Subject: three-axis laser welding machine, 200 a year

We place welding machines with small metalworking shops, bill by the hour, and pay for every repair ourselves. We need an automatic three-axis welding machine with a 1 kW fibre laser for small housings, brackets and mould inserts. We would take 200 a year.

Fixture and work weigh up to 25 kg, with their centre of gravity within 50 mm of the middle of the mounting surface. Our fixtures bolt down with M6 screws on a 25 mm pitch. The beam must reach seams over 300 x 180 mm, at heights from 20 to 200 mm above that surface, and return to a seam within 0.1 mm. Moves between seams should reach 200 mm/s. People load it standing, so the mounting surface belongs 850 to 1,050 mm above the floor. The operator needs a camera picture of the seam beside the work.

Each machine stands in a laser-safe room, in a bay 1.4 m wide and 1.4 m deep under a duct at 2.3 m. That is with doors shut and screens in their working position. Two people must be able to move it over a flat floor, so keep it below 350 kg. Our chiller stands beside it.

The supply is single-phase 230 V, and the machine may draw 4.5 kW without the chiller. Our laser sources are water-cooled 19-inch units, 133 mm high and 600 mm deep, with a QBH fibre plug. They take 12 mm water hoses; the welding head and the argon take 6 mm. The stop button, the room's door contact and the chiller's alarm must each end both beam and motion, in line with EN 60204-1.

Our technicians carry hand tools only. Wearing parts should be catalogue items, and go back without realignment.

We can pay 18,000 euros a machine without the chiller, tooling included.

**Design reasoning**

**What the axes must carry**

I estimate 6 kg for the upper table carriage with its plate, and 10 kg for the slide beneath it. With 25 kg of payload, the lowest axis moves 41 kg. Reaching 250 mm/s in 0.1 s takes 41 × 2.5 = 103 N. The head with its arm and carriage weighs about 10 kg, or 98 N to lift.

The hard case is a crash, because the buyer pays for it: the head is driven into a fixture with all the torque that its drive allows. I check the vertical slide and the column against that case.

**Move the work, not the optics**

A travelling head would leave the payload at rest. But with 180 mm of stroke in depth, the head's overhang would grow from 350 to 530 mm, and fibre, water and gas would flex in three directions. I move the work in X and Y and let the head only rise and fall.

The price is table space. The plate is 400 mm wide and travels 350 mm, so it sweeps 750 mm of a 900 mm table. That still fits the bay, with source, computer and switchgear underneath.

**Three slides from one kit**

Belts are cheap and fast, but they stretch, and a broken one drops the head. I use 16 x 5 ball screws, class C7, whose lead error is about 0.05 mm in 300 mm. At 3,000 rpm they give 250 mm/s.

A 200 W motor gives 0.64 N m, so 0.64 × 2π / 0.005 = 804 N, or about 690 N after losses. Accelerating the 41 kg takes about 0.1 N m with losses, and spinning screw, coupling and motor about 0.18 N m more. The vertical motor's brake holds 1.3 N m, where the head needs 98 × 0.005 / 2π = 0.08 N m.

Each carriage takes 130 mm, two buffers 20 mm and the overrun 10 mm. A 510 mm base therefore gives X 350 mm. Y and Z share a 410 mm base length, so they share screws and rails as spares. Y gives 205 mm and Z 242 mm.

Y loses 45 mm to stop posts at its rear. Without them the plate's rear edge would run 13 mm past the front of the screen post. With them it stops 31 mm short.

**Rails under an overhanging load**

At the front of its stroke, the plate's middle stands 117 mm ahead of the X slide's centre line, while the rails are only 42 mm from it. With the payload a further 50 mm off centre both ways, the worst runner block carries about 470 N and the opposite one is pulled up by about 270 N. Catalogues rate size 15 blocks of this length at about 7.8 kN, some sixteen times as much, so they carry it.

At the motor's peak torque a crash would thrust with about 2,060 N. On Z that would make 2,060 × 0.41 / 0.07 / 2 = 6.0 kN per block. The rail's M4 screws stand 60 mm apart, so one of them may take most of a block's load, and a class 8.8 screw holds only about 5 kN. I therefore limit the vertical drive to its rated torque; lifting and accelerating the head takes about 0.3 of its 0.64 N m. A crash then puts 690 × 0.41 / 0.07 / 2 = 2.0 kN on a block, or 0.5 kN on each of its own four M4 screws. A rail screw may take most of the 2.0 kN, which is under half of what it holds. A crash at full speed, where the spinning screw and motor add their momentum, has to be worked out and then tested.

A fixture driven sideways into the head loads the same blocks. The beam stands 0.43 m ahead of Z's rails, which lie 84 mm apart, so X's peak thrust would make 2,060 × 0.43 / 0.084 / 2 = 5.3 kN per block. The X and Y drives must therefore be limited to their rated torque too, which leaves 690 × 0.43 / 0.084 / 2 = 1.8 kN; accelerating the table takes only about 0.3 N m. The nozzle's tip also hangs 278 mm below the carriage's middle, which adds 690 × 0.278 / 0.07 / 2 = 1.4 kN sideways. What both together put on a rail screw is still to be calculated.

**A bed that the price allows**

Milling a channel 150 mm wide and 62 mm high from solid would turn most of it into chips. Ready-made slide modules would tie repairs to one supplier. I extrude the bases, covers and saddles in 6063-T6. X and Y use the same section, turned end for end. On the bases, the mounting face, rail grooves and bearing seats are then milled.

The screw is held at the motor end by two 7001 angular-contact bearings. At the other end a 6000 bearing floats 2 mm each way. Over 440 mm and 30 K, aluminium outgrows steel by 11e-6 × 440 × 30 = 0.15 mm, which would otherwise load the bearings.

A rigid crowned cover keeps spatter off. The carriage reaches out below its edges, and an arched saddle bridges it. Bellows would cost stroke and burn.

**Column and arm**

A welded column would need machining after welding. I screw two 12 mm laser-cut ribs to a milled plate 20 mm thick. The ribs stand 1 mm back, so the slide touches only the milled face. The head's weight, taken at the beam, makes 98 × 0.45 = 44 N m, which bends the column enough to lower the beam by about 0.02 mm. The crash moment, 690 × 0.45 = 311 N m, stresses the ribs to about 10 MPa. The beam stands 0.57 m ahead of the foot's rear screws, so the crash pulls each of its two front M8 screws with 690 × 0.57 / 0.11 / 2 = 1.8 kN, where class 8.8 holds about 20 kN.

The arm is a slotted 80 mm aluminium profile. A swivel with arc slots lets the beam be set square, 8 degrees each way.

The copper nozzle tip unscrews by hand. Focus lies 15 mm below its mouth. At the mouth the beam measures 26 × 15 / 250 = 1.6 mm, plus 5 mm of wobble, in an 8 mm bore.

**Cabinet for a 19-inch source**

The frame is welded from 40 x 40 x 3 tube and skinned in 1.5 mm sheet. Laser cutting and folding need no dedicated tools at 200 a year; they ask for bend reliefs and inside radii equal to the sheet. A 15 mm aluminium table top carries the slides and puts the plate's face at 950 mm.

On a flat floor, four castors of 150 kg each can bear twice the machine's estimated 300 kg. Levelling feet then lift them clear by 5 mm. Source and computer slide in from the front. The side panels unhook from openings 760 x 405 mm.

**Stopping beam and motion**

The stop button and a socket for room door and chiller alarm open both channels of a safety relay. It drops two contactors in series and the drives' torque, and it takes the supply off the board that releases the brake, the gas and the laser. Source 3,300 W, drives 750 W, computer 250 W and small supplies 200 W make 4.5 kW.

**Fibre, hoses and moving leads**

The fibre climbs to a mast and hangs in coils over a yoke of 132 mm radius, then swings to the head. Everything else for the head shares one sleeve into the column. The Y slide's leads roll behind the X slide in a U of 90 mm radius. Water enters at the left of the cabinet and switchgear stands at the right.

**Building and repairing it**

The frame is welded and coated, then fitted with shelves, backplate, source and table. Each slide is built on a bench and set down on two dowels, one in a hole and one in a slot. Saddles and work plate locate the same way, so they return square. Column, head, mast and screens follow, then the leads and outer panels.

**Check against the brief**

- Payload 25 kg: met by the loads above.
- Seam area: met, 350 x 205 mm. The beam misses a 47 mm strip at the plate's right and 50 mm at its rear.
- Seam height: met, 0 to 242 mm.
- Speed: met, 250 mm/s.
- Return within 0.1 mm: to be tested.
- M6 at 25 mm: met, 150 holes. Loading height: met, 950 mm.
- Camera picture: met, by a screen on a jointed arm at the right of the table.
- Bay: met as drawn, but open until the fibre has its wider bends. About 1.23 m wide with the monitor, 1.21 m deep with the fibre coil, and 2.04 m high with the head raised.
- Mass: about 300 kg, an estimate to be weighed. Moving by two people: to be tested.
- Supply voltage, source and hose sizes: met, with single-phase 230 V, room for a source 133 mm high and 600 mm deep, and 12 and 6 mm hoses. Power draw: the sum equals the limit and leaves no margin, so it is to be tested.
- Stop functions: provided; conformity with EN 60204-1 to be tested.
- Repair: met for the motors, which go back on a pilot with hand tools. The end plate comes off first, so that the cover can be drawn out and the coupling reached; the head must be propped before the vertical motor, with its brake, is removed. A forgotten prop would drop it, so the vertical carriage needs a locking pin that catches it wherever a dead motor's brake has left it, and a warning at motor and coupling to put the pin in first; the pin's place has to be worked out. Met too for the head's lower window, which sits in a drawer with thumb screws. Missed for the nozzle tip, which is our own turned part, and for the runner blocks, which must be squared in a fixture. The nozzle tube must take a catalogue tip of 8 mm bore, and each carriage needs a milled shoulder to square one rail's blocks, for which its base has to make room. A new X screw also means lifting off both table slides, because its bearing blocks are held from below. Slides and bearing blocks return on dowels, but the nut bracket has none, so a new screw on any axis misses as well: the bracket needs two dowels in its carriage, reamed once it is aligned.
- Price: not costed, so the 18,000 euros are not shown to be kept; parts, labour and tooling, with six extrusion dies, must be costed before release. Shared extrusions, shared screws and rails, and folded sheet serve it.

The weakest point is the fibre's last loop into the head. I estimate its radius at 100 mm, and that of the tightest coils at about 150 mm over the yoke, where such fibres commonly ask for 200 mm. I kept the loop short so that it sways little. A fibre that breaks at 1 kW can start a fire, so a higher loop and a wider yoke must give it 200 mm, or more if its maker asks. Their fit under the duct and in the bay has to be worked out.

The model that follows still lacks the torque limit of the X and Y drives, the wider fibre bends, the catalogue tip, the carriages' shoulders, the nut brackets' dowels, and the locking pin with its warnings. I won't release it before it has them all.

design.py (build123d, millimetres) builds the pieces and their assembly, and ends with product, the parts list, where each made piece names the folder of its shop programs. Its other words: bodies: what moves as one, the first standing still; joins: how the copies of a body hold; joints: a tree, each at 0 in the pose drawn; stops: copies that meet at the end of a range; couples: gears, screws, belts and cables; cables: drawn only; order: each copy with the way it comes from, and how far; show: about six seconds of the product at work; carries: the load of its use; yearly: how many are made in a year; spec: the ratings, loads, sizes and flows of such a product; drives: what moves each axis; tools: tool points with their payload; tolerances: datums, sizes and fits that matter, by piece. Part 1 of 5:

FILE: design.py
"""Three-axis fibre laser welder on a cabinet: X and Y carry the work, Z lifts the head."""
import math
from collections import defaultdict, namedtuple
from functools import cache

from build123d import *


X, Y, Z = Vector(1, 0, 0), Vector(0, 1, 0), Vector(0, 0, 1)
SIDES = (-1, 1)

# Metric screws
PITCH = {3: 0.5, 4: 0.7, 5: 0.8, 6: 1, 8: 1.25, 16: 2}
TAP_DRILL = {3: 2.5, 4: 3.3, 5: 4.2, 6: 5, 8: 6.8, 16: 14}
CLEAR = {3: 3.4, 4: 4.5, 5: 5.5, 6: 6.6, 8: 9}
COUNTERBORE = {4: 7.5, 5: 9.5, 6: 11, 8: 14}
CAP_HEAD = {3: 5.5, 4: 7, 5: 8.5, 6: 10, 8: 13}
SUNK_HEAD = 2.24  # ISO 10642, in diameters
KEY = {3: 2.5, 4: 3, 5: 4, 6: 5, 8: 6}
CLINCH = {3: (4.2, 6.3, 1.5), 4: (5.4, 7.9, 2), 5: (6.4, 8.7, 2), 6: (8.7, 11, 4)}  # hole, body, height
WASHER_T, DOWEL_SLIP, DOWEL_GRIP, RIVET_NUT, STUD_D = 1.6, 0.03, 0.03, (7, 12), 6
DOWEL_IN, DOWEL_OUT, DOWEL_SLOT = {4: 7, 6: 12}, {4: 5, 6: 8}, 2  # pins 4 x 12 and 6 x 20: pressed in, standing out; a slot's play

# Cabinet. Its panels share one origin: on the floor, under the middle of the front face.
HALF, DEPTH, TOP, TABLE_T, TABLE_BEVEL = 450, 1020, 740, 15, 1.5
SHEET = 1.5  # also the inside radius of its bends
FOLD = 2 * SHEET
INNER, BACK, EAVES = HALF - SHEET, DEPTH - SHEET, TOP - TABLE_T
SILL, TOE = 120, 50
ARCH_X, ARCH_Z, ARCH_R, BEVEL, ARCH_LAND = 320, 599, 20, 15, 5  # centre and radius of the arch's corners
JAMB = ARCH_X + ARCH_R
RECESS = 121
TUBE, TUBE_WALL, TUBE_R, VENT_D = 40, 3, 5, 4.2  # frame
FRAME_Y, FRAME_Z = 165, 130
FRAME_X = INNER - TUBE / 2
BEARER_T, BEARER_Y, BEARER_X = 12, (30, 510, 760, 990), (-420, 0, 420)
CROSS_Z = EAVES - BEARER_T - TUBE  # underside of the top cross rails
FLOOR_Z, FLOOR_T = FRAME_Z + TUBE, 2
UPRIGHT = CROSS_Z - TUBE - FLOOR_Z
UPRIGHT_Y = (FRAME_Y + TUBE / 2, BACK - TUBE / 2)
REAR_SCREW_Z = (220, 400, 580)
FOOT_X, FOOT_Y, FOOT_D, PAD_T = 400, (97, 965), 105, 6
CORNER_W, CORNER_L, CORNER_NOSE, CORNER_T = 96, 200, 28, FRAME_Z - SILL
CASTER_STEP, CASTER_HOLES, CASTER_H, WHEEL_D, TRAIL = 122, (45, 65), 115, 75, 28
SLOT_L, SLOT_W, SLOT_PITCH, ROW_PITCH = 19, 4, 25, 10
DOOR_X, DOOR_W, DOOR_Z, DOOR_Y, DOOR_T, DOOR_GAP = -52, 522, (155, 570), 120, 22, 3
DOOR_LEFT, DOOR_RIGHT = DOOR_X - DOOR_W / 2, DOOR_X + DOOR_W / 2
DOORWAY_Z = (DOOR_Z[0] - WASHER_T, DOOR_Z[1] + DOOR_GAP)
HINGE_IN, SHOULDER = 12, 12  # hinge pin from the door's face and edge, and its length
HINGE = (DOOR_RIGHT - HINGE_IN, DOOR_Y + HINGE_IN)
HINGE_THREAD, HINGE_NECK, HINGE_BUSH = 9.5, (3.8, 2), (7.1, 8)  # ISO 7379 thread and undercut; their standoff
LEDGE_L, HINGE_BLOCK_T = 76, 6
DOOR_EARTH, DOOR_CHECK = (150, DOOR_Y + 13), (50, DOOR_Y + 13)  # studs in the top flange
DOOR_VENT_X, DOOR_VENT_Z = 121, 243
GRILLE_X, GRILLE_Z = 282, 384
LOCK, LOCK_OPEN, LOCK_CUT = (-268, 420), 55, (22, 104)
DOOR_PAD, DOOR_PADS = (10, 3), [(DOOR_LEFT + 3.5, LOCK[1] + s * 35) for s in SIDES]
REBATE = DOOR_T + DOOR_PAD[1] - 0.6  # behind the door's face; the shut door squeezes its pads
LOCK_SCREWS, CAM_Y, CAM_T, CAM_SQUARE = [(0, -50), (0, -80)], REBATE + SHEET + 0.1, 3, 8
CAM_X, CAM_Z, CAM_HUB, RAMP_Z, RAMP_L, RAMP_ANGLE = (-42, -17), -18, 9, -4.5, 13, 15
CAM_WASHER = (5.3, 15, 1.2)  # ISO 7093; it covers the cam's square hole
KEY_AT = -78  # the lock's barrel, below its spindle
DRAWER_W, DRAWER_Z, DRAWER_FACE_T = 600, (634, 705), 3
TRAY_HALF, TRAY_L, TRAY_Z, DRAWER_TRAVEL = 283, 370, (643, 671), 250
RUNNER_T, RUNNER_H, RUNNER_Y, RUNNER_SCREW_Y = 10, 27, (10, 360), (50, 320)  # ball slides
RUNNER_Z, HANGER_T, KEYBOARD_Y, TRAY_SCREW_Y, DRAWER_PUSH = sum(TRAY_Z) / 2, 3, 135, (50, 220), 3
BUTTON_X, BUTTON_Z, BUTTON_PITCH, BUTTON_HOLE = 400, 591, 42, 22.4  # IEC 60947-5-1, 22 mm
BUTTON_PLATE, BUTTON_SCREWS = (50, 224), (38, 212)
PANEL_OUTLINE = [(15, 127), (985, 127), (985, 688), (178, 688), (15, 533)]
PANEL_T, PANEL_VENTS = 15, (562, 264)
PANEL_LOCKS = [(262, 605), (912, 605)]
# Four hooks go through slots in the skin and slide forward behind it, so an unlocked panel stays on
PANEL_HOOKS = [(y, z) for y in (300, 690) for z in (PANEL_OUTLINE[0][1], PANEL_OUTLINE[2][1] - SHEET)]
HOOK_W, HOOK_L, HOOK_NOSE, HOOK_THROAT, PANEL_EARTH = 30, 12, 12, SHEET + 0.7, (900, 540)
HATCH = (210, 970, 180, 585)  # opening behind each side panel
SIDE_PLUG, SIDE_PLUG_D, SIDE_GROMMET = (105, 672), 60, (591, 706)

# Behind the door
RACK_AT, RACK_EARS_W = DOOR_X - 6.5, 482.6  # midway between the latch's rebate and the open door
RACK_X, RACK_BAR, RACK_Y, RACK_TOP = 232.5, 16, (193, 800), 570  # IEC 60297 19-inch rack: holes 465 apart
SHELF_Z, SHELF_T, SHELF_LIP, SHELF_SCREW, SHELF_HALF = (205, 375), 2, 30, 18, RACK_X - RACK_BAR / 2 - 0.3
SOURCE, SOURCE_EARS = (440, 600, 133), (38, 95)
COMPUTER, COMPUTER_EARS = (430, 450, 177), (38, 139)
BACKPLATE_X, BACKPLATE_T, BACKPLATE = RACK_AT + RACK_X + RACK_BAR / 2, 2.5, (186, 900, 200, 570)
BACKPLATE_SCREW_Z = (220, 545)
GEAR_X = BACKPLATE_X + BACKPLATE_T  # face that the switchgear stands on
DRIVE, DRIVE_AT, DRIVE_HOLES = (42, 150, 135), [(290, 465), (350, 465), (410, 465)], [(0, -82), (0, 82)]
CONTROLLER, CONTROLLER_AT, CONTROLLER_HOLES = (170, 110, 36), (570, 480), (186, 80)
FILTER, FILTER_AT, FILTER_HOLES = (60, 100, 50), (840, 280), [(0, -58), (0, 58)]
WOBBLER, WOBBLER_AT = (60, 100, 40), (720, 480)
BOARD, BOARD_AT, BOARD_HOLES, STANDOFF = (100, 70, 1.6), (840, 480), (90, 60), 10
BOARD_ROW, BOARD_SUPPLY, BOARD_INPUTS, BOARD_OUTPUTS = 29, -34, 12, (-14, 11, 36)  # its terminals
DIN_L, DIN_AT, DIN_HOLES = 520, (500, 280), [(-250, 0), (0, 0), (250, 0)]  # EN 60715 rail, 35 x 7.5
DIN_GEAR = {  # place along the rail, width, height, depth
    "Drive breaker": (267, 18, 85, 72), "Contactor": (303, 45, 80, 90), "Safety relay": (399, 45, 100, 110),
    "Control supply": (446, 40, 125, 113), "Control terminals": (495, 50, 60, 48), "Mirror supply": (544, 40, 90, 100),
    "Earth terminals": (598, 60, 60, 48), "Mains terminals": (662, 60, 60, 48), "Breaker": (714, 36, 85, 72)}
SECOND_CONTACTOR = 351
EARTH_AT, REAR_EARTH, TABLE_EARTH = (860, 410), (200, 400), (-55, 860)
FAN_AT, FAN, FAN_T, FAN_HOLES = [(300, 500), (-200, 500)], 120, 25, 105
MAINS_AT, SWITCH_AT, INTERLOCK_AT, FIBRE_AT = (350, 220), (330, 330), (250, 220), (120, 400)
# The fibre bends inside the cabinet, leaves steeply, and is clipped close to the rear panel.
FIBRE_OUT, FIBRE_BEND, FIBRE_SLOPE, FIBRE_CLIPS = 270, 200, 65, [(FIBRE_AT[0], z) for z in (510, 640)]
FIBRE_SLOT, STRIP_W, STRIP_SCREWS = 14, 52, (34, 160, FIBRE_AT[0], 270)  # the panel's slot goes over the plugged-in fibre
SWITCH_HOLES, SWITCH_L = 36, 60
# All water keeps to the left, away from the switchgear: two unions for the source, two for the head
WATER_AT, SOURCE_HOSE = [(-200 - 50 * k, 230) for k in range(4)], 12
GAS_AT, GAS_HOLES = (-340, 340), [(-16, 22), (16, 22)]

# Slides. Own frame: x along the screw from the motor plate, y across, z up from the mounting face.
# side: of the sensors; at: the carriage's place; feet: mounting screws; pins: mounting dowels; home: the reference sensor;
# spare: length before the buffers at the motor end
Slide = namedtuple("Slide", "length width side at feet pins home spare", defaults=[0])
X_SLIDE = Slide(510, 150, 1, 235, (103, 223, 343, 463), (103, 463), 110)
# With its buffers squeezed, Y's rear stop still keeps the plate a finger's gap from the screen post
Y_SLIDE = Slide(410, 150, -1, 155, (143, 283), (143, 283), 155, 45)
# Z homes first and upward. Its lower stop keeps the nozzle a buffer's length above the bare plate
Z_SLIDE = Slide(410, 128, 1, 205, (93, 193), (20, 240), 300, 8)
X_SLIDE_Y, Y_SLIDE_REAR, Z_SLIDE_FOOT = 327, 540, 1155
LEAD, SCREW_D, AXIS_H = 5, 16, 42
BASE_T, WALL_T, WALL_H, GROOVE_H = 11, 4, 62, (18, 46)
WALL_HOLES = [(x, 51) for x in (60, 100, 305)]  # spare threads in the X base's front wall
RAW_GAP = 2  # between what moves and a face that stays as extruded
RAIL_Y, RAIL_W, RAIL_H, RAIL_SEAT, RAIL_PITCH, RAIL_SINK = 42, 15, 12.5, 16, 60, 5.3  # size 15 profile rail
RAIL_PAD, RAIL_LIP, RAIL_GROOVE, SEAT = 22, 1.5, RAIL_W + 0.1, (36, 54, 6)
BLOCK_L, BLOCK_W, BLOCK_H, BLOCK_HOLES, BLOCK_THREAD, BLOCK_X = 57, 34, 24, 26, 6, 35  # its runner block
DECK = RAIL_SEAT + BLOCK_H
CARRIAGE_L, CARRIAGE_TOP, TONGUE_T, TUNNEL_W, TUNNEL_H = 130, 71, 7, 50, 63
FEET_Y, ACCESS_X = 17, -12
SADDLE_TOP, SADDLE_LEG, SADDLE_GAP, SADDLE_SCREW_X = 100, 12, 2.5, (-50, 0, 50)
TABLE_SADDLE_L, Z_SADDLE_L = 150, 138
LEG_GAP = 1  # a table saddle's legs pass the end plates when the buffers give
BLOCK_SINK, SADDLE_SINK = 6, 5.5
CROWN, CROWN_DROP, CROWN_FLAT, COVER_T, COVER_LAP, COVER_SCREW_Y = 82, 7, 22, 2, 7, 15
END_T, MOTOR_PLATE_T, EAR, EAR_H, EAR_SEAM = 10, 15, 22, 61, (1.5, 0.5)
# Screw boss inside a base's wall: its thread's distance from the outer face, the thread's height, the boss's width
WIDE_BOSS, NARROW_BOSS, BOSS_T = (10, 36, 14), (5, 57, 10), 10
WAIST, SOLE_T = 50, 6  # the Z carriage is grooved to pass the bosses
BOSS_GAP = (120, 120, 6)  # and the bosses are cut back where its screws go in
MOTOR_DOWELS, SADDLE_DOWEL_X = [(s * 54, RAIL_SEAT / 2) for s in SIDES], 25
BUFFER_D, BUFFER_L, BUFFER_STUD, BUFFERS = 25, 10, 4.5, [(s * 38, 55) for s in SIDES]
CORE_W, SEAT_H, CORE_TOP = 48, 10, 61  # bearing blocks and nut bracket
THRUST_X, THRUST_BLOCK, THRUST_BEARING = 50, (48, 70), (12, 28, 8)  # two 7001
# The lock nut's thread ends in a DIN 76 undercut (diameter, from, to) that reaches under the bearing
LOCK_THREAD_X, UNDERCUT = 38, (10.4, THRUST_X - 1.5, THRUST_X + 1)
SUPPORT_L, SUPPORT_IN, SUPPORT_BEARING = 12, 9, (10, 26, 8)  # one 6000
CORE_SCREW_Y, CORE_DOWEL_Y, CAP_HOLES, CAP_T, CAP_SPIGOT = 18, 8, 27, 4, 3
NUT_D, NUT_L, NUT_FLANGE, NUT_FLANGE_T, NUT_FLATS, NUT_CIRCLE = 28, 42, 48, 10, 40, 38  # DIN 69051
BRACKET_X, BRACKET_L, BRACKET_HOLES, SHIM_T = 34, 32, (20, 39), 0.5
COUPLING_X, COUPLING_D, COUPLING_L, LOCK_NUT_L = 2, 32, 35, 10
MOTOR_W, MOTOR_PILOT, MOTOR_CIRCLE, MOTOR_SHAFT, MOTOR_FLANGE_T = 60, 50, 70, 14, 7  # 60 mm servo flange
MOTOR_L, BRAKE_MOTOR_L, ENCODER_L = 74, 102, 18
RIB_T, RIB_H, SENSOR_HOLES, LIMIT_X = 6, 32, 19, 68
ROOF_T, FLAG_PLAY = 3, 1.5  # a ledge roofs the sensors; the flag's slot is too narrow for a finger (ISO 13857)
FLAG_W, FLAG_Z, FLAG_SCREWS = 24, (43, 95), [(-7, 88), (7, 88)]
GUARD_L, GUARD_T, GUARD_SCREW_X, GUARD_MOUTH, SPACER_L = 408, 1, 165, 15, 15
CABLE_STAY_Y, CABLE_STAY_CLIP = (25, 65), (-86, -115)
PLATE, PLATE_GRID, PLATE_SCREWS = (400, 260, 10), 25, (125, 100)

# Column, arm and head
COLUMN_Y, COLUMN_W, COLUMN_TOP, COLUMN_T = 740, 150, 1415, 20
CHEEK_T, CHEEK_DEPTH, CHEEK_TIP, CHEEK_KNEE = 12, 110, 60, 1160
CHEEK_SETBACK = 1  # the Z base bears on the milled column plate alone
WINDOW_D, WINDOW_Y, WINDOW_Z = 46, 793, [835 + 81 * k for k in range(5)]
CHEEK_SCREW_Z = [806 + 137.5 * k for k in range(5)]
PLINTH, PLINTH_Y, PLINTH_SCREWS = (190, 146, 16), 805, (170, 110)
COLUMN_Z = TOP + PLINTH[2]
COLUMN_FOOT_X, CHEEK_FOOT_Y = 40, (790, 835)  # screws from below
COLUMN_DUCT, DUCT_D = (0, 815), 50
RIB_CLIP = (WINDOW_Y - 40, WINDOW_Z[4] - 40)  # holds the fixed end of the head's sleeve
X_GROMMET, Y_GROMMET, Y_CLIP, GROMMET_D, BUNDLE_D = (-360, 448), (-65, 470), (-110, 470), 30, 16
ARM_Y, ARM_Z = COLUMN_Y - SADDLE_TOP, Z_SLIDE_FOOT + Z_SLIDE.at
ARM_W, ARM_L, ARM_PORTS, ARM_THREAD, ARM_PLATE_T = 80, 160, 40, 17, 12
ROOT_W, ROOT_SCREWS, NOSE_W = 120, 100, 92
SWIVEL_D, SWIVEL_L, SWIVEL_NECK, SWIVEL_PILOT, SWIVEL_CIRCLE, NECK_CIRCLE = 90, 76, 50, 24, 72, 36
SWIVEL_BORE, SWIVEL_PLAY = 16.5, 8
HEAD_PLATE, HEAD_SCREWS = (-60, 60, -30, 64), [(s * 53, z) for s in SIDES for z in (-15, 53)]
HEAD_PLATE_T = 10
HEAD_Y = ARM_Y - 2 * ARM_PLATE_T - ARM_L - SWIVEL_L - HEAD_PLATE_T
# The head's origin is where the arm's axis meets its rear face.
HEAD_BODY = (-60, 60, -155, 0, -27, 65)
FIBRE_AXIS, BEAM_AXIS, MIRROR_Z = (26, -128), (-22, -80), 20
PLUG_Z, CAMERA_Z = 250, 130
NOZZLE_Z, NOZZLE_L, NOZZLE_STEP, TIP_L = -130, 108, 60, 40
TIP_M, TIP_THREAD, COLLAR_D, COLLAR_L = 16, 10, 19, 8  # M16 x 1 into the tube; the collar is knurled
HEAD_SEAM, HEAD_STEP, HOUSING_OUT, UNION_AT, UNION_L = 2, (51, -105, 28), 14, (32, -32, 216), 34
HEAD_PLUGS = [(-44, -152), (-16, -152)]
HEAD_WATER, HEAD_INLET = [(60, -125, -10), (60, -95, 45), (60, -40, 45)], (36, -88)
SLEEVE_D, CLIP_H, FIBRE_D = 20, 22, 11
STAY_Y, STAY_Z, STAY_T, STAY_SCREW_X = -55, -100, 6, (-32, -12)
POINTER_X, POINTER_D, POINTER_L, POINTER_TOP, SLIT = 47, 18, 124, 54, 3
LENS_Z, FOCAL_LENGTH = HEAD_BODY[4] - 16, 250
POINTER_REACH = STAY_Y - BEAM_AXIS[1]  # the pointer swings in the beam's plane, and is aimed at the focus
POINTER_TILT = math.degrees(math.atan2(POINTER_X - BEAM_AXIS[0], STAY_Z - LENS_Z + FOCAL_LENGTH))
LAMP_PATH = [(0, 0, 0), (16, -4, -8), (48, -42, -82), (130, -47, -130), (215, -40, -124), (228, -55, -134), (179, -99, -186)]
LAMP_Z, LAMP_AIM, LAMP_L = 20, (-30, -20, -43), 56

# Fibre mast, screen post and screens
MAST_AT, MAST_D, MAST_WALL, MAST_TOP, MAST_TURN = (0, 935), 32, 3, 1880, 27
FLANGE_D, FLANGE_T, FLANGE_SCREWS = 100, 6, 54
YOKE_R, YOKE_T, YOKE_SPAN, YOKE_X, RIM_H = 130, 2, 110, (-20, 50), 10
POST_AT, POST_W, POST_L, POST_PORTS, POST_THREAD = (370, 604), 45, 562, 32, 14
POST_FOOT, POST_FOOT_SCREWS = (76, 110, 10), (52, 84)
KNUCKLE_H, LINK_W, BAR_H, BAR_L, LINK_L, PIVOT_D = 36, 20, 22, 200, 140, 8.2
WALL_PLATE, WALL_SCREWS, WALL_REACH = (8, 44, 136), 116, 26
# Stops keep the viewer and its arm 25 clear of the work plate's travel: horns on the bracket, pins at the elbow
HORN_X, HORN_Y, HORN_R, ELBOW_PIN, LINK_TAIL = 17, 15, 7.5, 18, 16
VESA, FORK_T, FORK_REACH, PANE_ROOM = 75, 3, 32, 1.5  # VESA MIS-D 75
# size: width, thickness, height; at: middle of the face; elbow: its side; keys: places along the lower bezel
Screen = namedtuple("Screen", "size bezel at elbow keys")
MONITOR = Screen((450, 45, 276), 13, (533, 350, 1202), 1, (205,))
VIEWER = Screen((200, 30, 166), 17, (572, 305, 973), -1, (-40, -20, 0, 20, 40))


# ---------------------------------------------------------------- Features

def front(y):
    """Sketch plane with x and z as its axes; it faces -y."""
    return Plane.XZ.offset(-y)


def corners(w, h, x=0, y=0):
    return [(x + i * w / 2, y + j * h / 2) for i in SIDES for j in SIDES]


def circle_of_four(d, start=45):
    return [(d / 2 * math.cos(a), d / 2 * math.sin(a)) for a in (math.radians(start + 90 * k) for k in range(4))]


def on_x(x, points):
    return [(x, y, z) for y, z in points]


def on_y(y, points):
    return [(x, y, z) for x, z in points]


def on_z(z, points):
    return [(x, y, z) for x, y in points]


def rect(x0, x1, y0, y1, radius=0, mode=Mode.ADD):
    with Locations(((x0 + x1) / 2, (y0 + y1) / 2)):
        if radius:
            RectangleRounded(abs(x1 - x0), abs(y1 - y0), radius, mode=mode)
        else:
            Rectangle(abs(x1 - x0), abs(y1 - y0), mode=mode)


def outline(points, mode=Mode.ADD):
    area = sum(a[0] * b[1] - a[1] * b[0] for a, b in zip(points, points[1:] + points[:1]))
    Polygon(*(points if area > 0 else points[::-1]), align=None, mode=mode)


def discs(points, d, mode=Mode.ADD):
    with Locations(*points):
        Circle(d / 2, mode=mode)


def pierce(points, d):
    discs(points, d, Mode.SUBTRACT)


def vents(plane, x, y, columns, rows, row_pitch=ROW_PITCH, upright=False, hand=1):
    """Cuts a field of slots about x, y; every other row is shifted by half a pitch."""
    grid = [((i - (columns - 1) / 2 + hand * (j % 2 - 0.5) / 2) * SLOT_PITCH, (j - (rows - 1) / 2) * row_pitch)
            for i in range(columns) for j in range(rows)]
    with BuildSketch() as slot:
        SlotOverall(SLOT_L, SLOT_W + upright, rotation=90 * upright)
    field = [plane * Pos((x + b, y + a) if upright else (x + a, y + b)) * slot.face() for a, b in grid]
    extrude(field, SHEET, mode=Mode.SUBTRACT, clean=False)


def block(x0, x1, y0, y1, z0, z1, mode=Mode.ADD):
    with Locations(((x0 + x1) / 2, (y0 + y1) / 2, (z0 + z1) / 2)):
        Box(abs(x1 - x0), abs(y1 - y0), abs(z1 - z0), mode=mode)


def pocket(*limits):
    block(*limits, mode=Mode.SUBTRACT)


def boss(spots, way, d, length, mode=Mode.ADD):
    with Locations(*[Plane(spot, z_dir=way) for spot in spots]):
        Cylinder(d / 2, length, align=(Align.CENTER, Align.CENTER, Align.MIN), mode=mode)


def drill(spots, way, d, depth):
    boss(spots, way, d, depth, Mode.SUBTRACT)


def tap(spots, way, m, depth):
    """Blind thread; its core hole runs on for three pitches."""
    drill(spots, way, m, depth)
    drill(spots, way, TAP_DRILL[m], depth + 3 * PITCH[m])


def counterbore(spots, way, m, depth, sink):
    drill(spots, way, CLEAR[m], depth)
    drill(spots, way, COUNTERBORE[m], sink)


def lead_in(spots, way, d, size=0.5):
    with Locations(*[Plane(spot, z_dir=way) for spot in spots]):
        Cone(d / 2 + size, d / 2, size, align=(Align.CENTER, Align.CENTER, Align.MIN), mode=Mode.SUBTRACT)


def countersink(spots, way, m, depth):
    drill(spots, way, CLEAR[m], depth)
    lead_in(spots, way, CLEAR[m], (SUNK_HEAD * m - CLEAR[m]) / 2)


def dowel_seats(spots, way, d, depth):
    """One dowel locates; the other, in a slot, only clocks."""
    drill(spots[:1], way, d + DOWEL_SLIP, depth)
    with BuildSketch(Plane(spots[1], x_dir=Vector(spots[1]) - Vector(spots[0]), z_dir=way)) as slot:
        SlotCenterToCenter(DOWEL_SLOT, d + DOWEL_SLIP)
    extrude(slot.sketch, depth, dir=way, mode=Mode.SUBTRACT)


def screw_heads(spots, way, d=5.5):
    """Sunk heads of a bought unit's own screws."""
    drill(spots, way, d + 1.5, 2)
    boss([Vector(spot) + way * 0.5 for spot in spots], way, d, 1.5)
    drill(spots, way, d / 2, 1.5)


def hexagon(flats, z0, z1, mode=Mode.ADD):
    with BuildSketch(Plane.XY.offset(z0)) as section:
        RegularPolygon(flats / 2, 6, major_radius=False)
    extrude(section.sketch, z1 - z0, mode=mode)


def turned(profile, x=0, y=0, arc=360):
    """Revolves (radius, z) points about the upright through x, y."""
    with BuildSketch(Plane((x, y, 0), x_dir=X, z_dir=-Y)) as section:
        outline(profile)
    revolve(section.sketch.faces(), Axis((x, y, 0), Z), arc)


def flange(a, b, out, toward, leg, angle=90, t=SHEET, radius=None):
    """Bends a leg off the edge a-b of a sheet's inner face. The sheet ran along `out` and turns `toward`.
    Gives the leg's end in the same terms, for a further bend."""
    a, b, r = Vector(a), Vector(b), radius or t
    sin, cos = math.sin(math.radians(angle)), math.cos(math.radians(angle))
    with BuildSketch(Plane(a, x_dir=out, z_dir=out.cross(toward))) as section:
        with BuildLine():
            inner, outer = CenterArc((0, r), r, -90, angle), CenterArc((0, r), r + t, -90, angle)
            run = Vector(cos, sin) * leg
            Line(inner @ 0, outer @ 0)
            Polyline(outer @ 1, *([outer @ 1 + run, inner @ 1 + run] if leg else []), inner @ 1)
        make_face()
    extrude(section.sketch, (b - a).length, dir=(b - a).normalized())
    step = out * (r * sin + leg * cos) + toward * (r - r * cos + leg * sin)
    return a + step, b + step, out * cos + toward * sin, toward * cos - out * sin


def inset(points, distance):
    """Corners of an anticlockwise outline, moved inward."""
    moved = []
    for before, here, after in zip(points[-1:] + points, points, points[1:] + points[:1]):
        m, n = Z.cross(Vector(here) - Vector(before)).normalized(), Z.cross(Vector(after) - Vector(here)).normalized()
        moved.append(tuple(Vector(here) + (m + n) * distance / (1 + m.dot(n)))[:2])
    return moved


def crowned(half, bottom, top, drop=CROWN_DROP):
    """Section with a flat crest that falls away in an arc to each side."""
    with BuildSketch() as section:
        with BuildLine():
            Polyline((-half, top - drop), (-half, bottom), (half, bottom), (half, top - drop))
            Line((CROWN_FLAT, top), (-CROWN_FLAT, top))
            for s in SIDES:
                TangentArc((s * CROWN_FLAT, top), (s * half, top - drop), tangent=(s, 0))
        make_face()
    return section.sketch


def t_slots(width, offsets):
    """Slot 8 in each face of a square profile."""
    with BuildSketch() as slot:
        for y in offsets:
            edge = width / 2
            half = [(edge, 4.1), (edge - 4, 4.1), (edge - 4, 9), (edge - 8, 9), (edge - 12, 5)]
            outline([(x, y + w) for x, w in half] + [(x, y - w) for x, w in half[::-1]])
    return [slot.sketch.rotate(Axis.Z, 90 * k) for k in range(4)]


# ---------------------------------------------------------------- Frame

def frame_tube(length, nuts=()):
    """Square tube along z, with a vent for welding in its -y wall and holes for rivet nuts in its +y wall."""
    with BuildPart() as tube:
        with BuildSketch():
            RectangleRounded(TUBE, TUBE, TUBE_R)
            RectangleRounded(TUBE - 2 * TUBE_WALL, TUBE - 2 * TUBE_WALL, TUBE_R - TUBE_WALL, mode=Mode.SUBTRACT)
        extrude(amount=length)
        drill([(0, -TUBE / 2, length / 2)], Y, VENT_D, TUBE_WALL)
        if nuts:
            drill([(0, TUBE / 2, z) for z in nuts], -Y, RIVET_NUT[0], TUBE_WALL)
    return tube.part


def make_side_rail():
    return frame_tube(BACK - FRAME_Y)


def make_bottom_cross_rail():
    return frame_tube(2 * FRAME_X - TUBE)


def make_top_cross_rail():
    return frame_tube(2 * INNER)


def make_front_upright():
    return frame_tube(UPRIGHT)


def make_rear_upright():
    return frame_tube(UPRIGHT, [z - FLOOR_Z for z in REAR_SCREW_Z])


def make_corner_plate():
    with BuildPart() as plate:
        with BuildSketch():
            rect(-CORNER_W / 2, CORNER_W / 2, -CORNER_NOSE, CORNER_L - CORNER_NOSE, 6)
        extrude(amount=CORNER_T)
        drill([(0, 0, 0)], Z, 16, CORNER_T)
        drill(on_z(0, corners(*CASTER_HOLES, y=CASTER_STEP)), Z, 6, CORNER_T)
    return plate.part


def make_table_bearer():
    with BuildPart() as bar:
        block(-INNER, INNER, -TUBE / 2, TUBE / 2, 0, BEARER_T)
        drill([(x, 0, 0) for x in BEARER_X], Z, 8, BEARER_T)
    return bar.part


def make_floor():
    half = FRAME_X - TUBE / 2 - 4
    with BuildPart() as floor:
        with BuildSketch():
            rect(-half, half, FRAME_Y + 8, BACK - 8, 5)
        extrude(amount=FLOOR_T)
    return floor.part


def make_rack_post():
    half = RACK_BAR / 2
    ears = [shelf + z for shelf, holes in zip(SHELF_Z, (SOURCE_EARS, COMPUTER_EARS)) for z in holes]
    with BuildPart() as post:
        block(-half, half, -half, half, FLOOR_Z + FLOOR_T, RACK_TOP)
        drill([(0, -half, z) for z in ears], Y, 6, RACK_BAR)
        drill([(-half, 0, z - SHELF_SCREW) for z in SHELF_Z], X, CLEAR[6], RACK_BAR)
        drill([(-half, 0, z) for z in BACKPLATE_SCREW_Z], X, 5, RACK_BAR)
        tap([(0, 0, RACK_TOP)], -Z, 6, 11)
    return post.part


def make_drawer_hanger():
    with BuildPart() as hanger:
        with BuildSketch(Plane.YZ):
            rect(RUNNER_Y[0], BEARER_Y[1] + TUBE / 2, TRAY_Z[0] - 3, CROSS_Z, 2)
            pierce([(y, RUNNER_Z) for y in RUNNER_SCREW_Y], CLEAR[4])
        extrude(amount=HANGER_T / 2, both=True)
    return hanger.part


def make_shelf():
    half, fold = SHELF_HALF, 2 * SHELF_T
    y0, y1 = RACK_Y[0] - RACK_BAR / 2, RACK_Y[1] + RACK_BAR / 2
    with BuildPart() as shelf:
        block(fold - half, half - fold, y0, y1, -SHELF_T, 0)
        for s in SIDES:
            flange((s * (half - fold), y0, -SHELF_T), (s * (half - fold), y1, -SHELF_T), X * s, -Z, SHELF_LIP - fold, t=SHELF_T)
        drill([(-half, y, -SHELF_SCREW) for y in RACK_Y], X, CLINCH[5][0], 2 * half)
    return shelf.part


def about(centre, points):
    return [(centre[0] + a, centre[1] + b) for a, b in points]


GEAR_SCREWS = [*(p for at in DRIVE_AT for p in about(at, DRIVE_HOLES)), *corners(*CONTROLLER_HOLES, *CONTROLLER_AT),
               *about(FILTER_AT, FILTER_HOLES), *about(WOBBLER_AT, FILTER_HOLES)]


def make_backplate():
    with BuildPart() as plate:
        with BuildSketch(Plane.YZ):
            rect(*BACKPLATE, 3)
            pierce([(y, z) for y in RACK_Y for z in BACKPLATE_SCREW_Z], CLEAR[6])
            for y in RACK_Y:  # over the shelf's screws
                with Locations((y - 5, SHELF_Z[1] - SHELF_SCREW)):
                    SlotOverall(23, 13, mode=Mode.SUBTRACT)
            pierce(corners(*BOARD_HOLES, *BOARD_AT), 4.2)
            pierce(GEAR_SCREWS + about(DIN_AT, DIN_HOLES), CLINCH[4][0])
            pierce([EARTH_AT], STUD_D)
        extrude(amount=BACKPLATE_T)
    return plate.part


# ---------------------------------------------------------------- Cabinet's skin

BUTTONS = [(BUTTON_X, BUTTON_Z + BUTTON_PITCH * k) for k in (2, 1, 0, -1, -2)]
BEVEL_SETBACK = FOLD * math.tan(math.radians(22.5))


def make_front_surround():
    """The portal's face, with a bevel round the arch and a toe under each post."""
    mouth, crest, knee = JAMB + BEVEL + BEVEL_SETBACK, ARCH_Z + ARCH_R + BEVEL + BEVEL_SETBACK, SILL + TOE + BEVEL_SETBACK
    bevel, toe = ((BEVEL - SHEET / 2) * math.sqrt(2) - BEVEL_SETBACK, TOE * math.sqrt(2) - BEVEL_SETBACK)
    with BuildPart() as surround:
        with BuildSketch(front(0)):
            rect(-HALF, HALF, knee, EAVES)
            rect(-mouth, mouth, 0, ARCH_Z, mode=Mode.SUBTRACT)
            rect(-ARCH_X, ARCH_X, 0, crest, mode=Mode.SUBTRACT)
            for s in SIDES:
                with BuildSketch(mode=Mode.PRIVATE) as quadrant:
                    discs([(s * ARCH_X, ARCH_Z)], 2 * (ARCH_R + BEVEL + ARCH_LAND) + 0.4)
                    rect(s * ARCH_X, s * HALF, ARCH_Z, EAVES, mode=Mode.INTERSECT)
                add(quadrant.sketch, mode=Mode.SUBTRACT)
            rect(-TRAY_HALF - RUNNER_T, TRAY_HALF + RUNNER_T, TRAY_Z[0] - 2, TRAY_Z[1] + 2, 1, Mode.SUBTRACT)
            pierce(BUTTONS, BUTTON_HOLE)
            pierce(corners(*BUTTON_SCREWS, BUTTON_X, BUTTON_Z), CLINCH[3][0])
        extrude(amount=-SHEET)
        flange((-ARCH_X, SHEET, crest), (ARCH_X, SHEET, crest), -Z, Y, bevel, 45)
        for s in SIDES:
            flange((s * mouth, SHEET, knee), (s * mouth, SHEET, ARCH_Z), X * -s, Y, bevel, 45)
            flange((s * (mouth + 2), SHEET, knee), (s * (INNER - 0.5), SHEET, knee), -Z, Y, toe, 45)
    return surround.part


def make_arch_corner():
    """Carries the bevel round the arch's corner; welded in and dressed flush."""
    rim = ARCH_R + BEVEL + ARCH_LAND
    with BuildPart() as corner:
        turned([(ARCH_R + BEVEL, 0), (rim, 0), (rim, -BEVEL), (ARCH_R + 0.5, -BEVEL), (ARCH_R + 0.5, 0.5 - BEVEL)], arc=90)
    return corner.part


def make_arch_liner():
    crest = ARCH_Z + ARCH_R
    with BuildPart() as liner:
        block(-ARCH_X, ARCH_X, BEVEL, RECESS, crest, crest + SHEET)
        for s in SIDES:
            flange((s * ARCH_X, BEVEL, crest), (s * ARCH_X, RECESS, crest), X * s, -Z, ARCH_Z - SILL, radius=ARCH_R)
        with BuildSketch(Plane.YZ):
            outline([(0, SILL), (TOE, SILL), (0, SILL + TOE)])
        extrude(amount=HALF, both=True, mode=Mode.SUBTRACT)
    return liner.part


def make_front_panel():
    """The recessed panel: doorway with hinge ledges and a rebate for the door, and the grille beside it."""
    left, right, (low, high) = DOOR_LEFT - DOOR_GAP, DOOR_RIGHT + DOOR_GAP, DOORWAY_Z
    ledge, catch, y = (HINGE[0] - LEDGE_L, right - 2), (LOCK[1] - 50, LOCK[1] + 50), RECESS + SHEET
    with BuildPart() as panel:
        with BuildSketch(front(RECESS)):
            rect(-JAMB - 8, JAMB + 8, SILL + FOLD, ARCH_Z + ARCH_R + 10)
            rect(left, right, low, high, mode=Mode.SUBTRACT)
            rect(ledge[0], ledge[1], low - FOLD, high + FOLD, mode=Mode.SUBTRACT)
            rect(left - FOLD, left, *catch, mode=Mode.SUBTRACT)
            for x in (ledge[0] - 2, ledge[1]):  # bend reliefs
                rect(x, x + 2, low - FOLD - 1, high + FOLD + 1, mode=Mode.SUBTRACT)
            for z in (catch[0] - 2, catch[1]):
                rect(left - FOLD - 1, left, z, z + 2, mode=Mode.SUBTRACT)
        extrude(amount=-SHEET)
        for z, out in ((low - FOLD, Z), (high + FOLD, -Z)):
            flange((ledge[0], y, z), (ledge[1], y, z), out, Y, DOOR_T - FOLD)
        a, b, out, toward = flange((left - FOLD, y, catch[0]), (left - FOLD, y, catch[1]), X, Y, DOOR_Y + REBATE - y - FOLD)
        flange(a - toward * SHEET, b - toward * SHEET, out, -toward, 12)
        flange((-JAMB - 8, y, SILL + FOLD), (JAMB + 8, y, SILL + FOLD), -Z, Y, 27)  # stiffens the sill against a kick
        drill([(*HINGE, SILL)], Z, 6.3, EAVES)
        drill([(*HINGE, SILL)], Z, 10.5, SHEET)  # way for the lower hinge screw
        vents(front(y), GRILLE_X, GRILLE_Z, 17, 8, 12, upright=True)
    return panel.part


def make_hinge_block():
    """Spreads the door's load along the ledge."""
    with BuildPart() as bar:
        with BuildSketch():
            rect(2 - LEDGE_L, 11, -7.5, 8.5, 2)
            pierce([(0, 0)], 6.3)
        extrude(amount=HINGE_BLOCK_T)
    return bar.part


def make_door():
    x0, x1, z0, z1, y = DOOR_LEFT + FOLD, DOOR_RIGHT - FOLD, DOOR_Z[0] + FOLD, DOOR_Z[1] - FOLD, DOOR_Y + SHEET
    with BuildPart() as door:
        with BuildSketch(front(DOOR_Y)):
            rect(x0, x1, z0, z1)
            rect(LOCK[0] - LOCK_CUT[0] / 2, LOCK[0] + LOCK_CUT[0] / 2, LOCK[1] + 9, LOCK[1] + 9 - LOCK_CUT[1], 3, Mode.SUBTRACT)
        extrude(amount=-SHEET)
        for x, out in ((x0, -X), (x1, X)):
            flange((x, y, z0), (x, y, z1), out, Y, DOOR_T - FOLD)
        for z, out in ((z0, -Z), (z1, Z)):
            flange((x0, y, z), (x1, y, z), out, Y, DOOR_T - FOLD)
        drill([(*HINGE, SILL)], Z, HINGE_BUSH[0], EAVES)
        drill(on_z(DOOR_Z[1], [DOOR_EARTH, DOOR_CHECK]), -Z, STUD_D, SHEET)
        for s in SIDES:
            vents(front(y), DOOR_X + s * DOOR_VENT_X, DOOR_VENT_Z, 8, 11, hand=-s)
    return door.part


def make_latch_cam():
    """Its leading edge is bent into a ramp, which draws the door in from 3 ajar."""
    with BuildPart() as cam:
        with BuildSketch(front(CAM_Y)):
            rect(CAM_X[0], CAM_HUB, CAM_Z, CAM_HUB, 4)
            rect(CAM_X[0], CAM_X[1] + CAM_T, RAMP_Z, CAM_HUB, mode=Mode.SUBTRACT)
            rect(CAM_X[1], CAM_X[1] + CAM_T, RAMP_Z - CAM_T, 0, 1, Mode.SUBTRACT)  # bend relief
            Rectangle(CAM_SQUARE + 0.2, CAM_SQUARE + 0.2, mode=Mode.SUBTRACT)
        extrude(amount=-CAM_T)
        flange(*[(x, CAM_Y + CAM_T, RAMP_Z) for x in CAM_X], Z, Y, RAMP_L, RAMP_ANGLE, CAM_T, CAM_T + 1)
    return cam.part


def side_skin(ports):
    with BuildPart() as skin:
        with BuildSketch(Plane.YZ):
            outline([(SHEET, EAVES), (SHEET, SILL + TOE - SHEET), (TOE, SILL), (DEPTH, SILL), (DEPTH, EAVES)])
            rect(*HATCH, 10, Mode.SUBTRACT)
            pierce(PANEL_LOCKS, CLINCH[6][0])
            for y, z in PANEL_HOOKS:
                rect(y - 0.5, y + HOOK_W + HOOK_NOSE + 2, z - 0.5, z + SHEET + 0.5, mode=Mode.SUBTRACT)
            for at, d in ports:
                pierce([at], d)
        extrude(amount=SHEET)
    return skin.part


def make_right_skin():
    return side_skin([(SIDE_PLUG, SIDE_PLUG_D), (SIDE_GROMMET, 24)])


def make_left_skin():
    return side_skin([])


@cache
def make_right_panel():
    face, x = inset(PANEL_OUTLINE, FOLD), PANEL_T - SHEET
    with BuildPart() as panel:
        with BuildSketch(Plane.YZ.offset(x)):
            outline(face)
            pierce(PANEL_LOCKS, 17)
            pierce([PANEL_EARTH], STUD_D)
        extrude(amount=SHEET)
        for a, b in zip(on_x(x, face), on_x(x, face[1:] + face[:1])):
            flange(a, b, (Vector(b) - Vector(a)).cross(X).normalized(), -X, PANEL_T - FOLD)
        for y, z in PANEL_HOOKS:
            with BuildSketch(Plane.XY.offset(z)):
                outline(about((0, y), [(0, 0), (0, HOOK_W), (2 - HOOK_L, HOOK_W), (-HOOK_L, HOOK_W - 2), (-HOOK_L, -HOOK_NOSE),
                                       (-HOOK_THROAT - 1.5, -HOOK_NOSE), (-HOOK_THROAT, -HOOK_NOSE / 2), (-HOOK_THROAT, 0)]))
            extrude(amount=SHEET)
        vents(Plane.YZ.offset(x), *PANEL_VENTS, 26, 9)
    return panel.part


def make_left_panel():
    right = make_right_panel()
    with BuildPart() as panel:
        mirror(right, Plane.YZ)
    return panel.part


def make_rear_panel():
    grille = [(10 * i + 5 * (j % 2), 9 * j) for i in range(-6, 6) for j in range(-6, 7)]
    with BuildPart() as panel:
        with BuildSketch(front(BACK)):
            rect(1 - INNER, INNER - 1, FRAME_Z, EAVES - 1, 3)
            pierce([(s * FRAME_X, z) for s in SIDES for z in REAR_SCREW_Z], CLEAR[6])
            for at in FAN_AT:
                pierce(about(at, [p for p in grille if 20 < math.hypot(*p) < 55]), 7)
                pierce(corners(FAN_HOLES, FAN_HOLES, *at), CLEAR[4])
            pierce([MAINS_AT, SWITCH_AT, INTERLOCK_AT, *WATER_AT[:2]], BUTTON_HOLE)
            pierce([*WATER_AT[2:], GAS_AT], 14.5)
            pierce(about(GAS_AT, GAS_HOLES) + corners(SWITCH_HOLES, SWITCH_HOLES, *SWITCH_AT), CLEAR[4])
            pierce([REAR_EARTH], STUD_D)
            pierce([FIBRE_AT], DUCT_D)
            rect(FIBRE_AT[0] - FIBRE_SLOT / 2, FIBRE_AT[0] + FIBRE_SLOT / 2, 0, FIBRE_AT[1], mode=Mode.SUBTRACT)
            pierce(corners(*STRIP_SCREWS), CLINCH[4][0])
            pierce(FIBRE_CLIPS, CLINCH[6][0])
        extrude(amount=-SHEET)
    return panel.part


def make_cover_strip():
    with BuildPart() as strip:
        with BuildSketch(front(DEPTH)):
            rect(FIBRE_AT[0] - STRIP_W / 2, FIBRE_AT[0] + STRIP_W / 2, FRAME_Z, FIBRE_AT[1] - DUCT_D / 2 - 5, 3)
            pierce(corners(*STRIP_SCREWS), CLEAR[4])
        extrude(amount=-SHEET)
    return strip.part


def make_button_plate():
    with BuildPart() as plate:
        with BuildSketch(front(0)):
            RectangleRounded(*BUTTON_PLATE, 2)
            pierce(about((-BUTTON_X, -BUTTON_Z), BUTTONS), BUTTON_HOLE)
            pierce(corners(*BUTTON_SCREWS), CLEAR[3])
        extrude(amount=SHEET)
    return plate.part


def make_drawer_tray():
    x, y0, y1, z = TRAY_HALF - FOLD, FOLD - DRAWER_PUSH, TRAY_L - FOLD, TRAY_Z[0] + SHEET
    leg = TRAY_Z[1] - TRAY_Z[0] - FOLD
    with BuildPart() as tray:
        block(-x, x, y0, y1, TRAY_Z[0], z)
        for s in SIDES:
            flange((s * x, y0, z), (s * x, y1, z), X * s, Z, leg)
        flange((-x, y0, z), (x, y0, z), -Y, Z, leg)
        flange((-x, y1, z), (x, y1, z), Y, Z, leg / 2)  # low, for the keyboard's lead
        drill([(-TRAY_HALF, y, RUNNER_Z) for y in TRAY_SCREW_Y], X, CLEAR[4], 2 * TRAY_HALF)
    return tray.part


def make_drawer_front():
    with BuildPart() as face:
        with BuildSketch(front(0)):
            rect(-DRAWER_W / 2, DRAWER_W / 2, *DRAWER_Z, 2)
        extrude(amount=DRAWER_FACE_T)
    return face.part


TABLE_SCREWS = [(x, y) for x in BEARER_X for y in BEARER_Y]
SCREEN_CLIP = (POST_AT[0], SIDE_GROMMET[0])  # under the table
PLINTH_DOWELS = [(s * PLINTH_SCREWS[0] / 2, PLINTH_Y) for s in SIDES]
TABLE_DOWELS = PLINTH_DOWELS + [(x - X_SLIDE.length / 2, X_SLIDE_Y) for x in X_SLIDE.pins]


def make_table_top():
    slide = [(x - X_SLIDE.length / 2, X_SLIDE_Y + s * FEET_Y) for x in X_SLIDE.feet for s in SIDES]
    posts = corners(FLANGE_SCREWS, FLANGE_SCREWS, *MAST_AT) + corners(*POST_FOOT_SCREWS, *POST_AT)
    with BuildPart() as table:
        with BuildSketch():
            rect(-HALF, HALF, 0, DEPTH, 2)
        extrude(amount=-TABLE_T)
        chamfer(table.faces().sort_by(Axis.Z)[-1].edges(), TABLE_BEVEL)
        countersink(on_z(0, TABLE_SCREWS), -Z, 8, TABLE_T)
        drill(on_z(0, slide + posts + [Y_CLIP, SCREEN_CLIP, TABLE_EARTH]), -Z, 6, TABLE_T)
        drill(on_z(0, corners(*PLINTH_SCREWS, y=PLINTH_Y)), -Z, 8, TABLE_T)
        drill(on_z(0, TABLE_DOWELS), -Z, 6 - DOWEL_GRIP, TABLE_T)
        drill(on_z(0, [COLUMN_DUCT]), -Z, DUCT_D, TABLE_T)
        drill(on_z(0, [X_GROMMET, Y_GROMMET]), -Z, GROMMET_D, TABLE_T)
    return table.part


# ---------------------------------------------------------------- Slides

def rail_holes(length):
    """From the middle of a base of that length."""
    count = int((length - 50) // RAIL_PITCH) + 1
    return [(k - (count - 1) / 2) * RAIL_PITCH for k in range(count)]


def wall_boss(slide):
    """A wide base has its bosses beside the runner blocks; the narrow one has them above, in line with the buffers."""
    return NARROW_BOSS if slide is Z_SLIDE else WIDE_BOSS


def end_screws(slide):
    inward, height, _ = wall_boss(slide)
    return [(s * y, z) for s in SIDES for y, z in ((RAIL_Y, RAIL_SEAT / 2), (slide.width / 2 - inward, height))]


def base_dowels(slide):
    return [(x, 0, BASE_T) for x in slide.pins]


def sensor_places(slide):
    return slide.spare + LIMIT_X, slide.home, slide.length - LIMIT_X


def core_places(slide):
    """Middles of the thrust block and the support block."""
    return sum(THRUST_BLOCK) / 2, slide.length - SUPPORT_IN


def base_section(slide, stock=0):
    half, (_, boss_h, boss_w) = slide.width / 2, wall_boss(slide)
    inside = max(half - WALL_T, RAIL_Y + BLOCK_W / 2 + RAW_GAP)
    with BuildSketch(Plane.YZ) as section:
        rect(-half, half, -stock, BASE_T)
        for s in SIDES:
            rect(s * half, s * inside, 0, WALL_H)
            rect(s * (RAIL_Y - RAIL_PAD / 2), s * half, 0, RAIL_SEAT + RAIL_LIP)
            rect(s * half, s * (half - boss_w), boss_h - BOSS_T / 2, boss_h + BOSS_T / 2, 2)
            for z in GROOVE_H:
                rect(s * half, s * (half - 1), z - 1, z + 1, mode=Mode.SUBTRACT)
        rect(slide.side * (half - 1), slide.side * (half + RIB_T), RIB_H - 5, RIB_H + 5)
        rect(slide.side * (half - 1), slide.side * (half + SADDLE_LEG - FLAG_PLAY), WALL_H - ROOF_T, WALL_H)
    return section.sketch


def slide_base(slide):
    length, section = slide.length, base_section(slide)
    rib = [x + s * SENSOR_HOLES / 2 for x in sensor_places(slide) for s in SIDES] + [length / 2 + s * GUARD_SCREW_X for s in SIDES]
    with BuildPart() as base:
        extrude(section, length)
        for s in SIDES:
            pocket(0, length, s * RAIL_Y - RAIL_GROOVE / 2, s * RAIL_Y + RAIL_GROOVE / 2, RAIL_SEAT, RAIL_SEAT + RAIL_LIP)
        with BuildSketch(Plane.XY.offset(SEAT_H)):  # seats of the bearing blocks
            with Locations(*[(x, 0) for x in core_places(slide)]):
                RectangleRounded(*SEAT)
        extrude(amount=BASE_T - SEAT_H, mode=Mode.SUBTRACT)
        drill([(length / 2 + x, s * RAIL_Y, 0) for x in rail_holes(length) for s in SIDES], Z, 4, RAIL_SEAT)
        drill([(x, s * FEET_Y, 0) for x in slide.feet for s in SIDES], Z, CLEAR[6], BASE_T)
        counterbore([(x, s * CORE_SCREW_Y, 0) for x in core_places(slide) for s in SIDES], Z, 5, SEAT_H, 6)
        drill([(x, s * CORE_DOWEL_Y, 0) for x in core_places(slide) for s in SIDES], Z, 4 - DOWEL_GRIP, SEAT_H)
        dowel_seats(base_dowels(slide), -Z, 6, BASE_T)
        drill(on_x(0, MOTOR_DOWELS), X, 4 - DOWEL_GRIP, DOWEL_IN[4] + 1)
        if slide is Z_SLIDE:
            with BuildSketch(Plane.XY.offset(WALL_H)):
                with Locations((slide.at, 0)):
                    RectangleRounded(*BOSS_GAP)
            extrude(amount=-BOSS_T, mode=Mode.SUBTRACT)
        if slide is X_SLIDE:
            drill(on_y(-slide.width / 2, WALL_HOLES), Y, 4, WALL_T)
        tap(on_x(0, end_screws(slide)), X, 4, 12)
        tap(on_x(length, end_screws(slide)), -X, 4, 12)
        tap([(x, slide.side * (slide.width / 2 + RIB_T), RIB_H) for x in rib], Y * -slide.side, 3, 6)
    return base.part


def make_x_base():
    return slide_base(X_SLIDE)


def make_y_base():
    return slide_base(Y_SLIDE)


def make_z_base():
    return slide_base(Z_SLIDE)


def cover_screws(slide):
    return [(x, s * COVER_SCREW_Y) for x in (-COVER_LAP / 2, slide.length + COVER_LAP / 2) for s in SIDES]


def cover_section(slide):
    half = slide.width / 2 - 2
    outer, inner = crowned(half, 0, CROWN), crowned(half, 0, CROWN - COVER_T)
    with BuildSketch(Plane.YZ) as section:
        add(outer)
        add(inner, mode=Mode.SUBTRACT)
    return section.sketch


def slide_cover(slide):
    lap, section = COVER_LAP - 0.3, cover_section(slide)
    with BuildPart() as cover:
        extrude(Pos(-lap, 0, 0) * section, slide.length + 2 * lap, dir=X)
        drill(on_z(CROWN, cover_screws(slide)), -Z, CLEAR[3], COVER_T)
    return cover.part


def make_x_cover():
    return slide_cover(X_SLIDE)


def make_y_cover():
    return slide_cover(Y_SLIDE)


def make_z_cover():
    return slide_cover(Z_SLIDE)

def end_plate(slide, thickness, ear=False, motor=False, stay=False):
    """Its inner face is x = 0. The cover lies in a rebate along the crown."""
    half = slide.width / 2
    face, seat = crowned(half, 1, CROWN), crowned(half + 1, 0, CROWN - COVER_T, CROWN_DROP + 2)
    with BuildPart() as plate:
        with BuildSketch(Plane.YZ) as section:
            add(face)
            fillet([v for v in section.vertices() if abs(v.X) > CROWN_FLAT + 1], 4)
            if ear:
                rect(0, slide.side * (half + EAR), 1, EAR_H, 4)
                fillet([v for v in section.vertices() if abs(v.X - slide.side * half) + abs(v.Y - EAR_H) < 0.1], 5.5)
            pierce([(s * COVER_SCREW_Y, CROWN - COVER_T + 6.2) for s in SIDES], 12)  # room for the screws' heads
        extrude(amount=thickness, dir=X)
        with BuildSketch(Plane.YZ):
            rect(-half - 1, half + 1, CROWN - CROWN_DROP - 5, CROWN + 1)
            add(seat, mode=Mode.SUBTRACT)
        extrude(amount=COVER_LAP, dir=X, mode=Mode.SUBTRACT)
        counterbore(on_x(thickness, end_screws(slide)), -X, 4, thickness, 4.5)
        tap([(COVER_LAP / 2, s * COVER_SCREW_Y, CROWN - COVER_T) for s in SIDES], -Z, 3, 7)
        tap(on_x(0, BUFFERS), X, 4, BUFFER_STUD + 1.1)
        if ear:
            pocket(thickness - EAR_SEAM[1], thickness, slide.side * half, slide.side * (half + EAR_SEAM[0]), 0, CROWN)
        if stay:
            tap([(thickness / 2, y, 1) for y in CABLE_STAY_Y], Z, 4, 7)
        if motor:
            drill([(0, 0, AXIS_H)], X, MOTOR_PILOT, thickness)
            lead_in([(thickness, 0, AXIS_H)], -X, MOTOR_PILOT)
            drill(on_x(0, about((0, AXIS_H), circle_of_four(MOTOR_CIRCLE))), X, 5, thickness)
            dowel_seats(on_x(0, MOTOR_DOWELS), X, 4, DOWEL_OUT[4] + 1)
    return plate.part


def make_x_end_plate():
    return end_plate(X_SLIDE, END_T)


def make_y_end_plate():
    return end_plate(Y_SLIDE, END_T, ear=True)


def make_z_end_plate():
    return end_plate(Z_SLIDE, END_T, ear=True)


def make_table_motor_plate():
    return end_plate(X_SLIDE, MOTOR_PLATE_T, motor=True, stay=True)


def make_z_motor_plate():
    return end_plate(Z_SLIDE, MOTOR_PLATE_T, motor=True)


BLOCKS = corners(2 * BLOCK_X, 2 * RAIL_Y)
BLOCK_SCREWS = [p for at in BLOCKS for p in corners(BLOCK_HOLES, BLOCK_HOLES, *at)]


def saddle_screws(slide):
    return [(x, s * (slide.width + SADDLE_LEG) / 2) for x in SADDLE_SCREW_X for s in SIDES]


def saddle_dowels(slide):
    return [(SADDLE_DOWEL_X, s * (slide.width + SADDLE_LEG) / 2) for s in SIDES]


def sole_screws(slide):
    """Those of the blocks' screws whose heads lie in the carriage's grooves."""
    return [(x, y) for x, y in BLOCK_SCREWS if slide is Z_SLIDE and abs(y) > WAIST]


def carriage(slide):
    """Rides on four runner blocks; its tongues reach out under the cover."""
    body, reach, low = RAIL_Y + BLOCK_W / 2, slide.width / 2 + SADDLE_LEG, sole_screws(slide)
    waist = WAIST if low else body + 0.5
    with BuildPart() as part:
        with BuildSketch(Plane.YZ):
            rect(-waist, waist, DECK, CARRIAGE_TOP)
            rect(-body, body, DECK, DECK + SOLE_T)
            rect(-reach, reach, CARRIAGE_TOP - TONGUE_T, CARRIAGE_TOP)
            rect(-TUNNEL_W / 2, TUNNEL_W / 2, DECK, TUNNEL_H, mode=Mode.SUBTRACT)
        extrude(amount=CARRIAGE_L / 2, both=True)
        counterbore(on_z(CARRIAGE_TOP, [p for p in BLOCK_SCREWS if p not in low]), -Z, 4, CARRIAGE_TOP - DECK, BLOCK_SINK)
        if low:
            counterbore(on_z(CARRIAGE_TOP, low), -Z, 4, CARRIAGE_TOP - DECK, TONGUE_T)
        counterbore(on_z(CARRIAGE_TOP, corners(*BRACKET_HOLES, BRACKET_X)), -Z, 4, CARRIAGE_TOP - TUNNEL_H, 4)
        drill(on_z(CARRIAGE_TOP, saddle_screws(slide)), -Z, 4, TONGUE_T)
        drill(on_z(CARRIAGE_TOP, saddle_dowels(slide)), -Z, 4 - DOWEL_GRIP, TONGUE_T)
        drill([(ACCESS_X, s * FEET_Y, TUNNEL_H) for s in SIDES], Z, COUNTERBORE[6], CARRIAGE_TOP)  # way to the mounting screws
    return part.part


def make_table_carriage():
    return carriage(X_SLIDE)


def make_z_carriage():
    return carriage(Z_SLIDE)


def saddle_section(slide, stock=0):
    half = slide.width / 2
    arch = crowned(half if slide is Z_SLIDE else half + LEG_GAP, 0, CROWN + SADDLE_GAP)
    with BuildSketch(Plane.YZ) as section:
        rect(-half - SADDLE_LEG, half + SADDLE_LEG, CARRIAGE_TOP - stock, SADDLE_TOP + stock)
        add(arch, mode=Mode.SUBTRACT)
    return section.sketch


def saddle(slide, length, threads, dowels=()):
    """Bridges the cover and stands on the carriage's tongues."""
    section, height = saddle_section(slide), SADDLE_TOP - CARRIAGE_TOP
    with BuildPart() as part:
        extrude(section, length / 2, both=True)
        counterbore(on_z(SADDLE_TOP, saddle_screws(slide)), -Z, 4, height, SADDLE_SINK)
        for points, depth in threads:
            tap(on_z(SADDLE_TOP, points), -Z, 6, depth)
        dowel_seats(on_z(CARRIAGE_TOP, saddle_dowels(slide)), Z, 4, DOWEL_OUT[4] + 1)
        if dowels:
            drill(on_z(SADDLE_TOP, dowels), -Z, 6 - DOWEL_GRIP, DOWEL_IN[6] + 1)
        for s in SIDES:
            tap(on_y(s * (slide.width / 2 + SADDLE_LEG), FLAG_SCREWS), Y * -s, 3, 8)
    return part.part


CROSS_DOWELS = [(0, s * (Y_SLIDE.pins[1] - Y_SLIDE.pins[0]) / 2) for s in SIDES]
PLATE_DOWELS = [(y, x, PLATE[2]) for x, y in CROSS_DOWELS]


def make_table_saddle():
    """One pattern takes the Y base, the other the work plate; the same two dowels square either."""
    feet = corners(2 * FEET_Y, Y_SLIDE.feet[1] - Y_SLIDE.feet[0])
    return saddle(X_SLIDE, TABLE_SADDLE_L, [(feet, 16), (corners(*PLATE_SCREWS[::-1]), 12)], CROSS_DOWELS)


def make_z_saddle():
    return saddle(Z_SLIDE, Z_SADDLE_L, [(corners(ROOT_SCREWS, ROOT_SCREWS), 11.5)])


def bearing_block(length, thrust):
    with BuildPart() as part:
        block(-length / 2, length / 2, -CORE_W / 2, CORE_W / 2, SEAT_H, CORE_TOP)
        mouth = [(-length / 2, 0, AXIS_H)]
        if thrust:
            drill(mouth, X, THRUST_BEARING[1], THRUST_X - THRUST_BLOCK[0] + 2 * THRUST_BEARING[2])
            drill(mouth, X, 23, length)
            tap(on_x(-length / 2, corners(CAP_HOLES, CAP_HOLES, y=AXIS_H)), X, 3, 7)
        else:  # the bearing floats in a through bore, 2 each way
            drill(mouth, X, SUPPORT_BEARING[1], length)
        lead_in(mouth, X, (THRUST_BEARING if thrust else SUPPORT_BEARING)[1])
        tap([(0, s * CORE_SCREW_Y, SEAT_H) for s in SIDES], Z, 5, 10)
        drill([(0, s * CORE_DOWEL_Y, SEAT_H) for s in SIDES], Z, 4 + DOWEL_SLIP, 8)
    return part.part


def make_thrust_block():
    return bearing_block(THRUST_BLOCK[1] - THRUST_BLOCK[0], True)


def make_support_block():
    return bearing_block(SUPPORT_L, False)
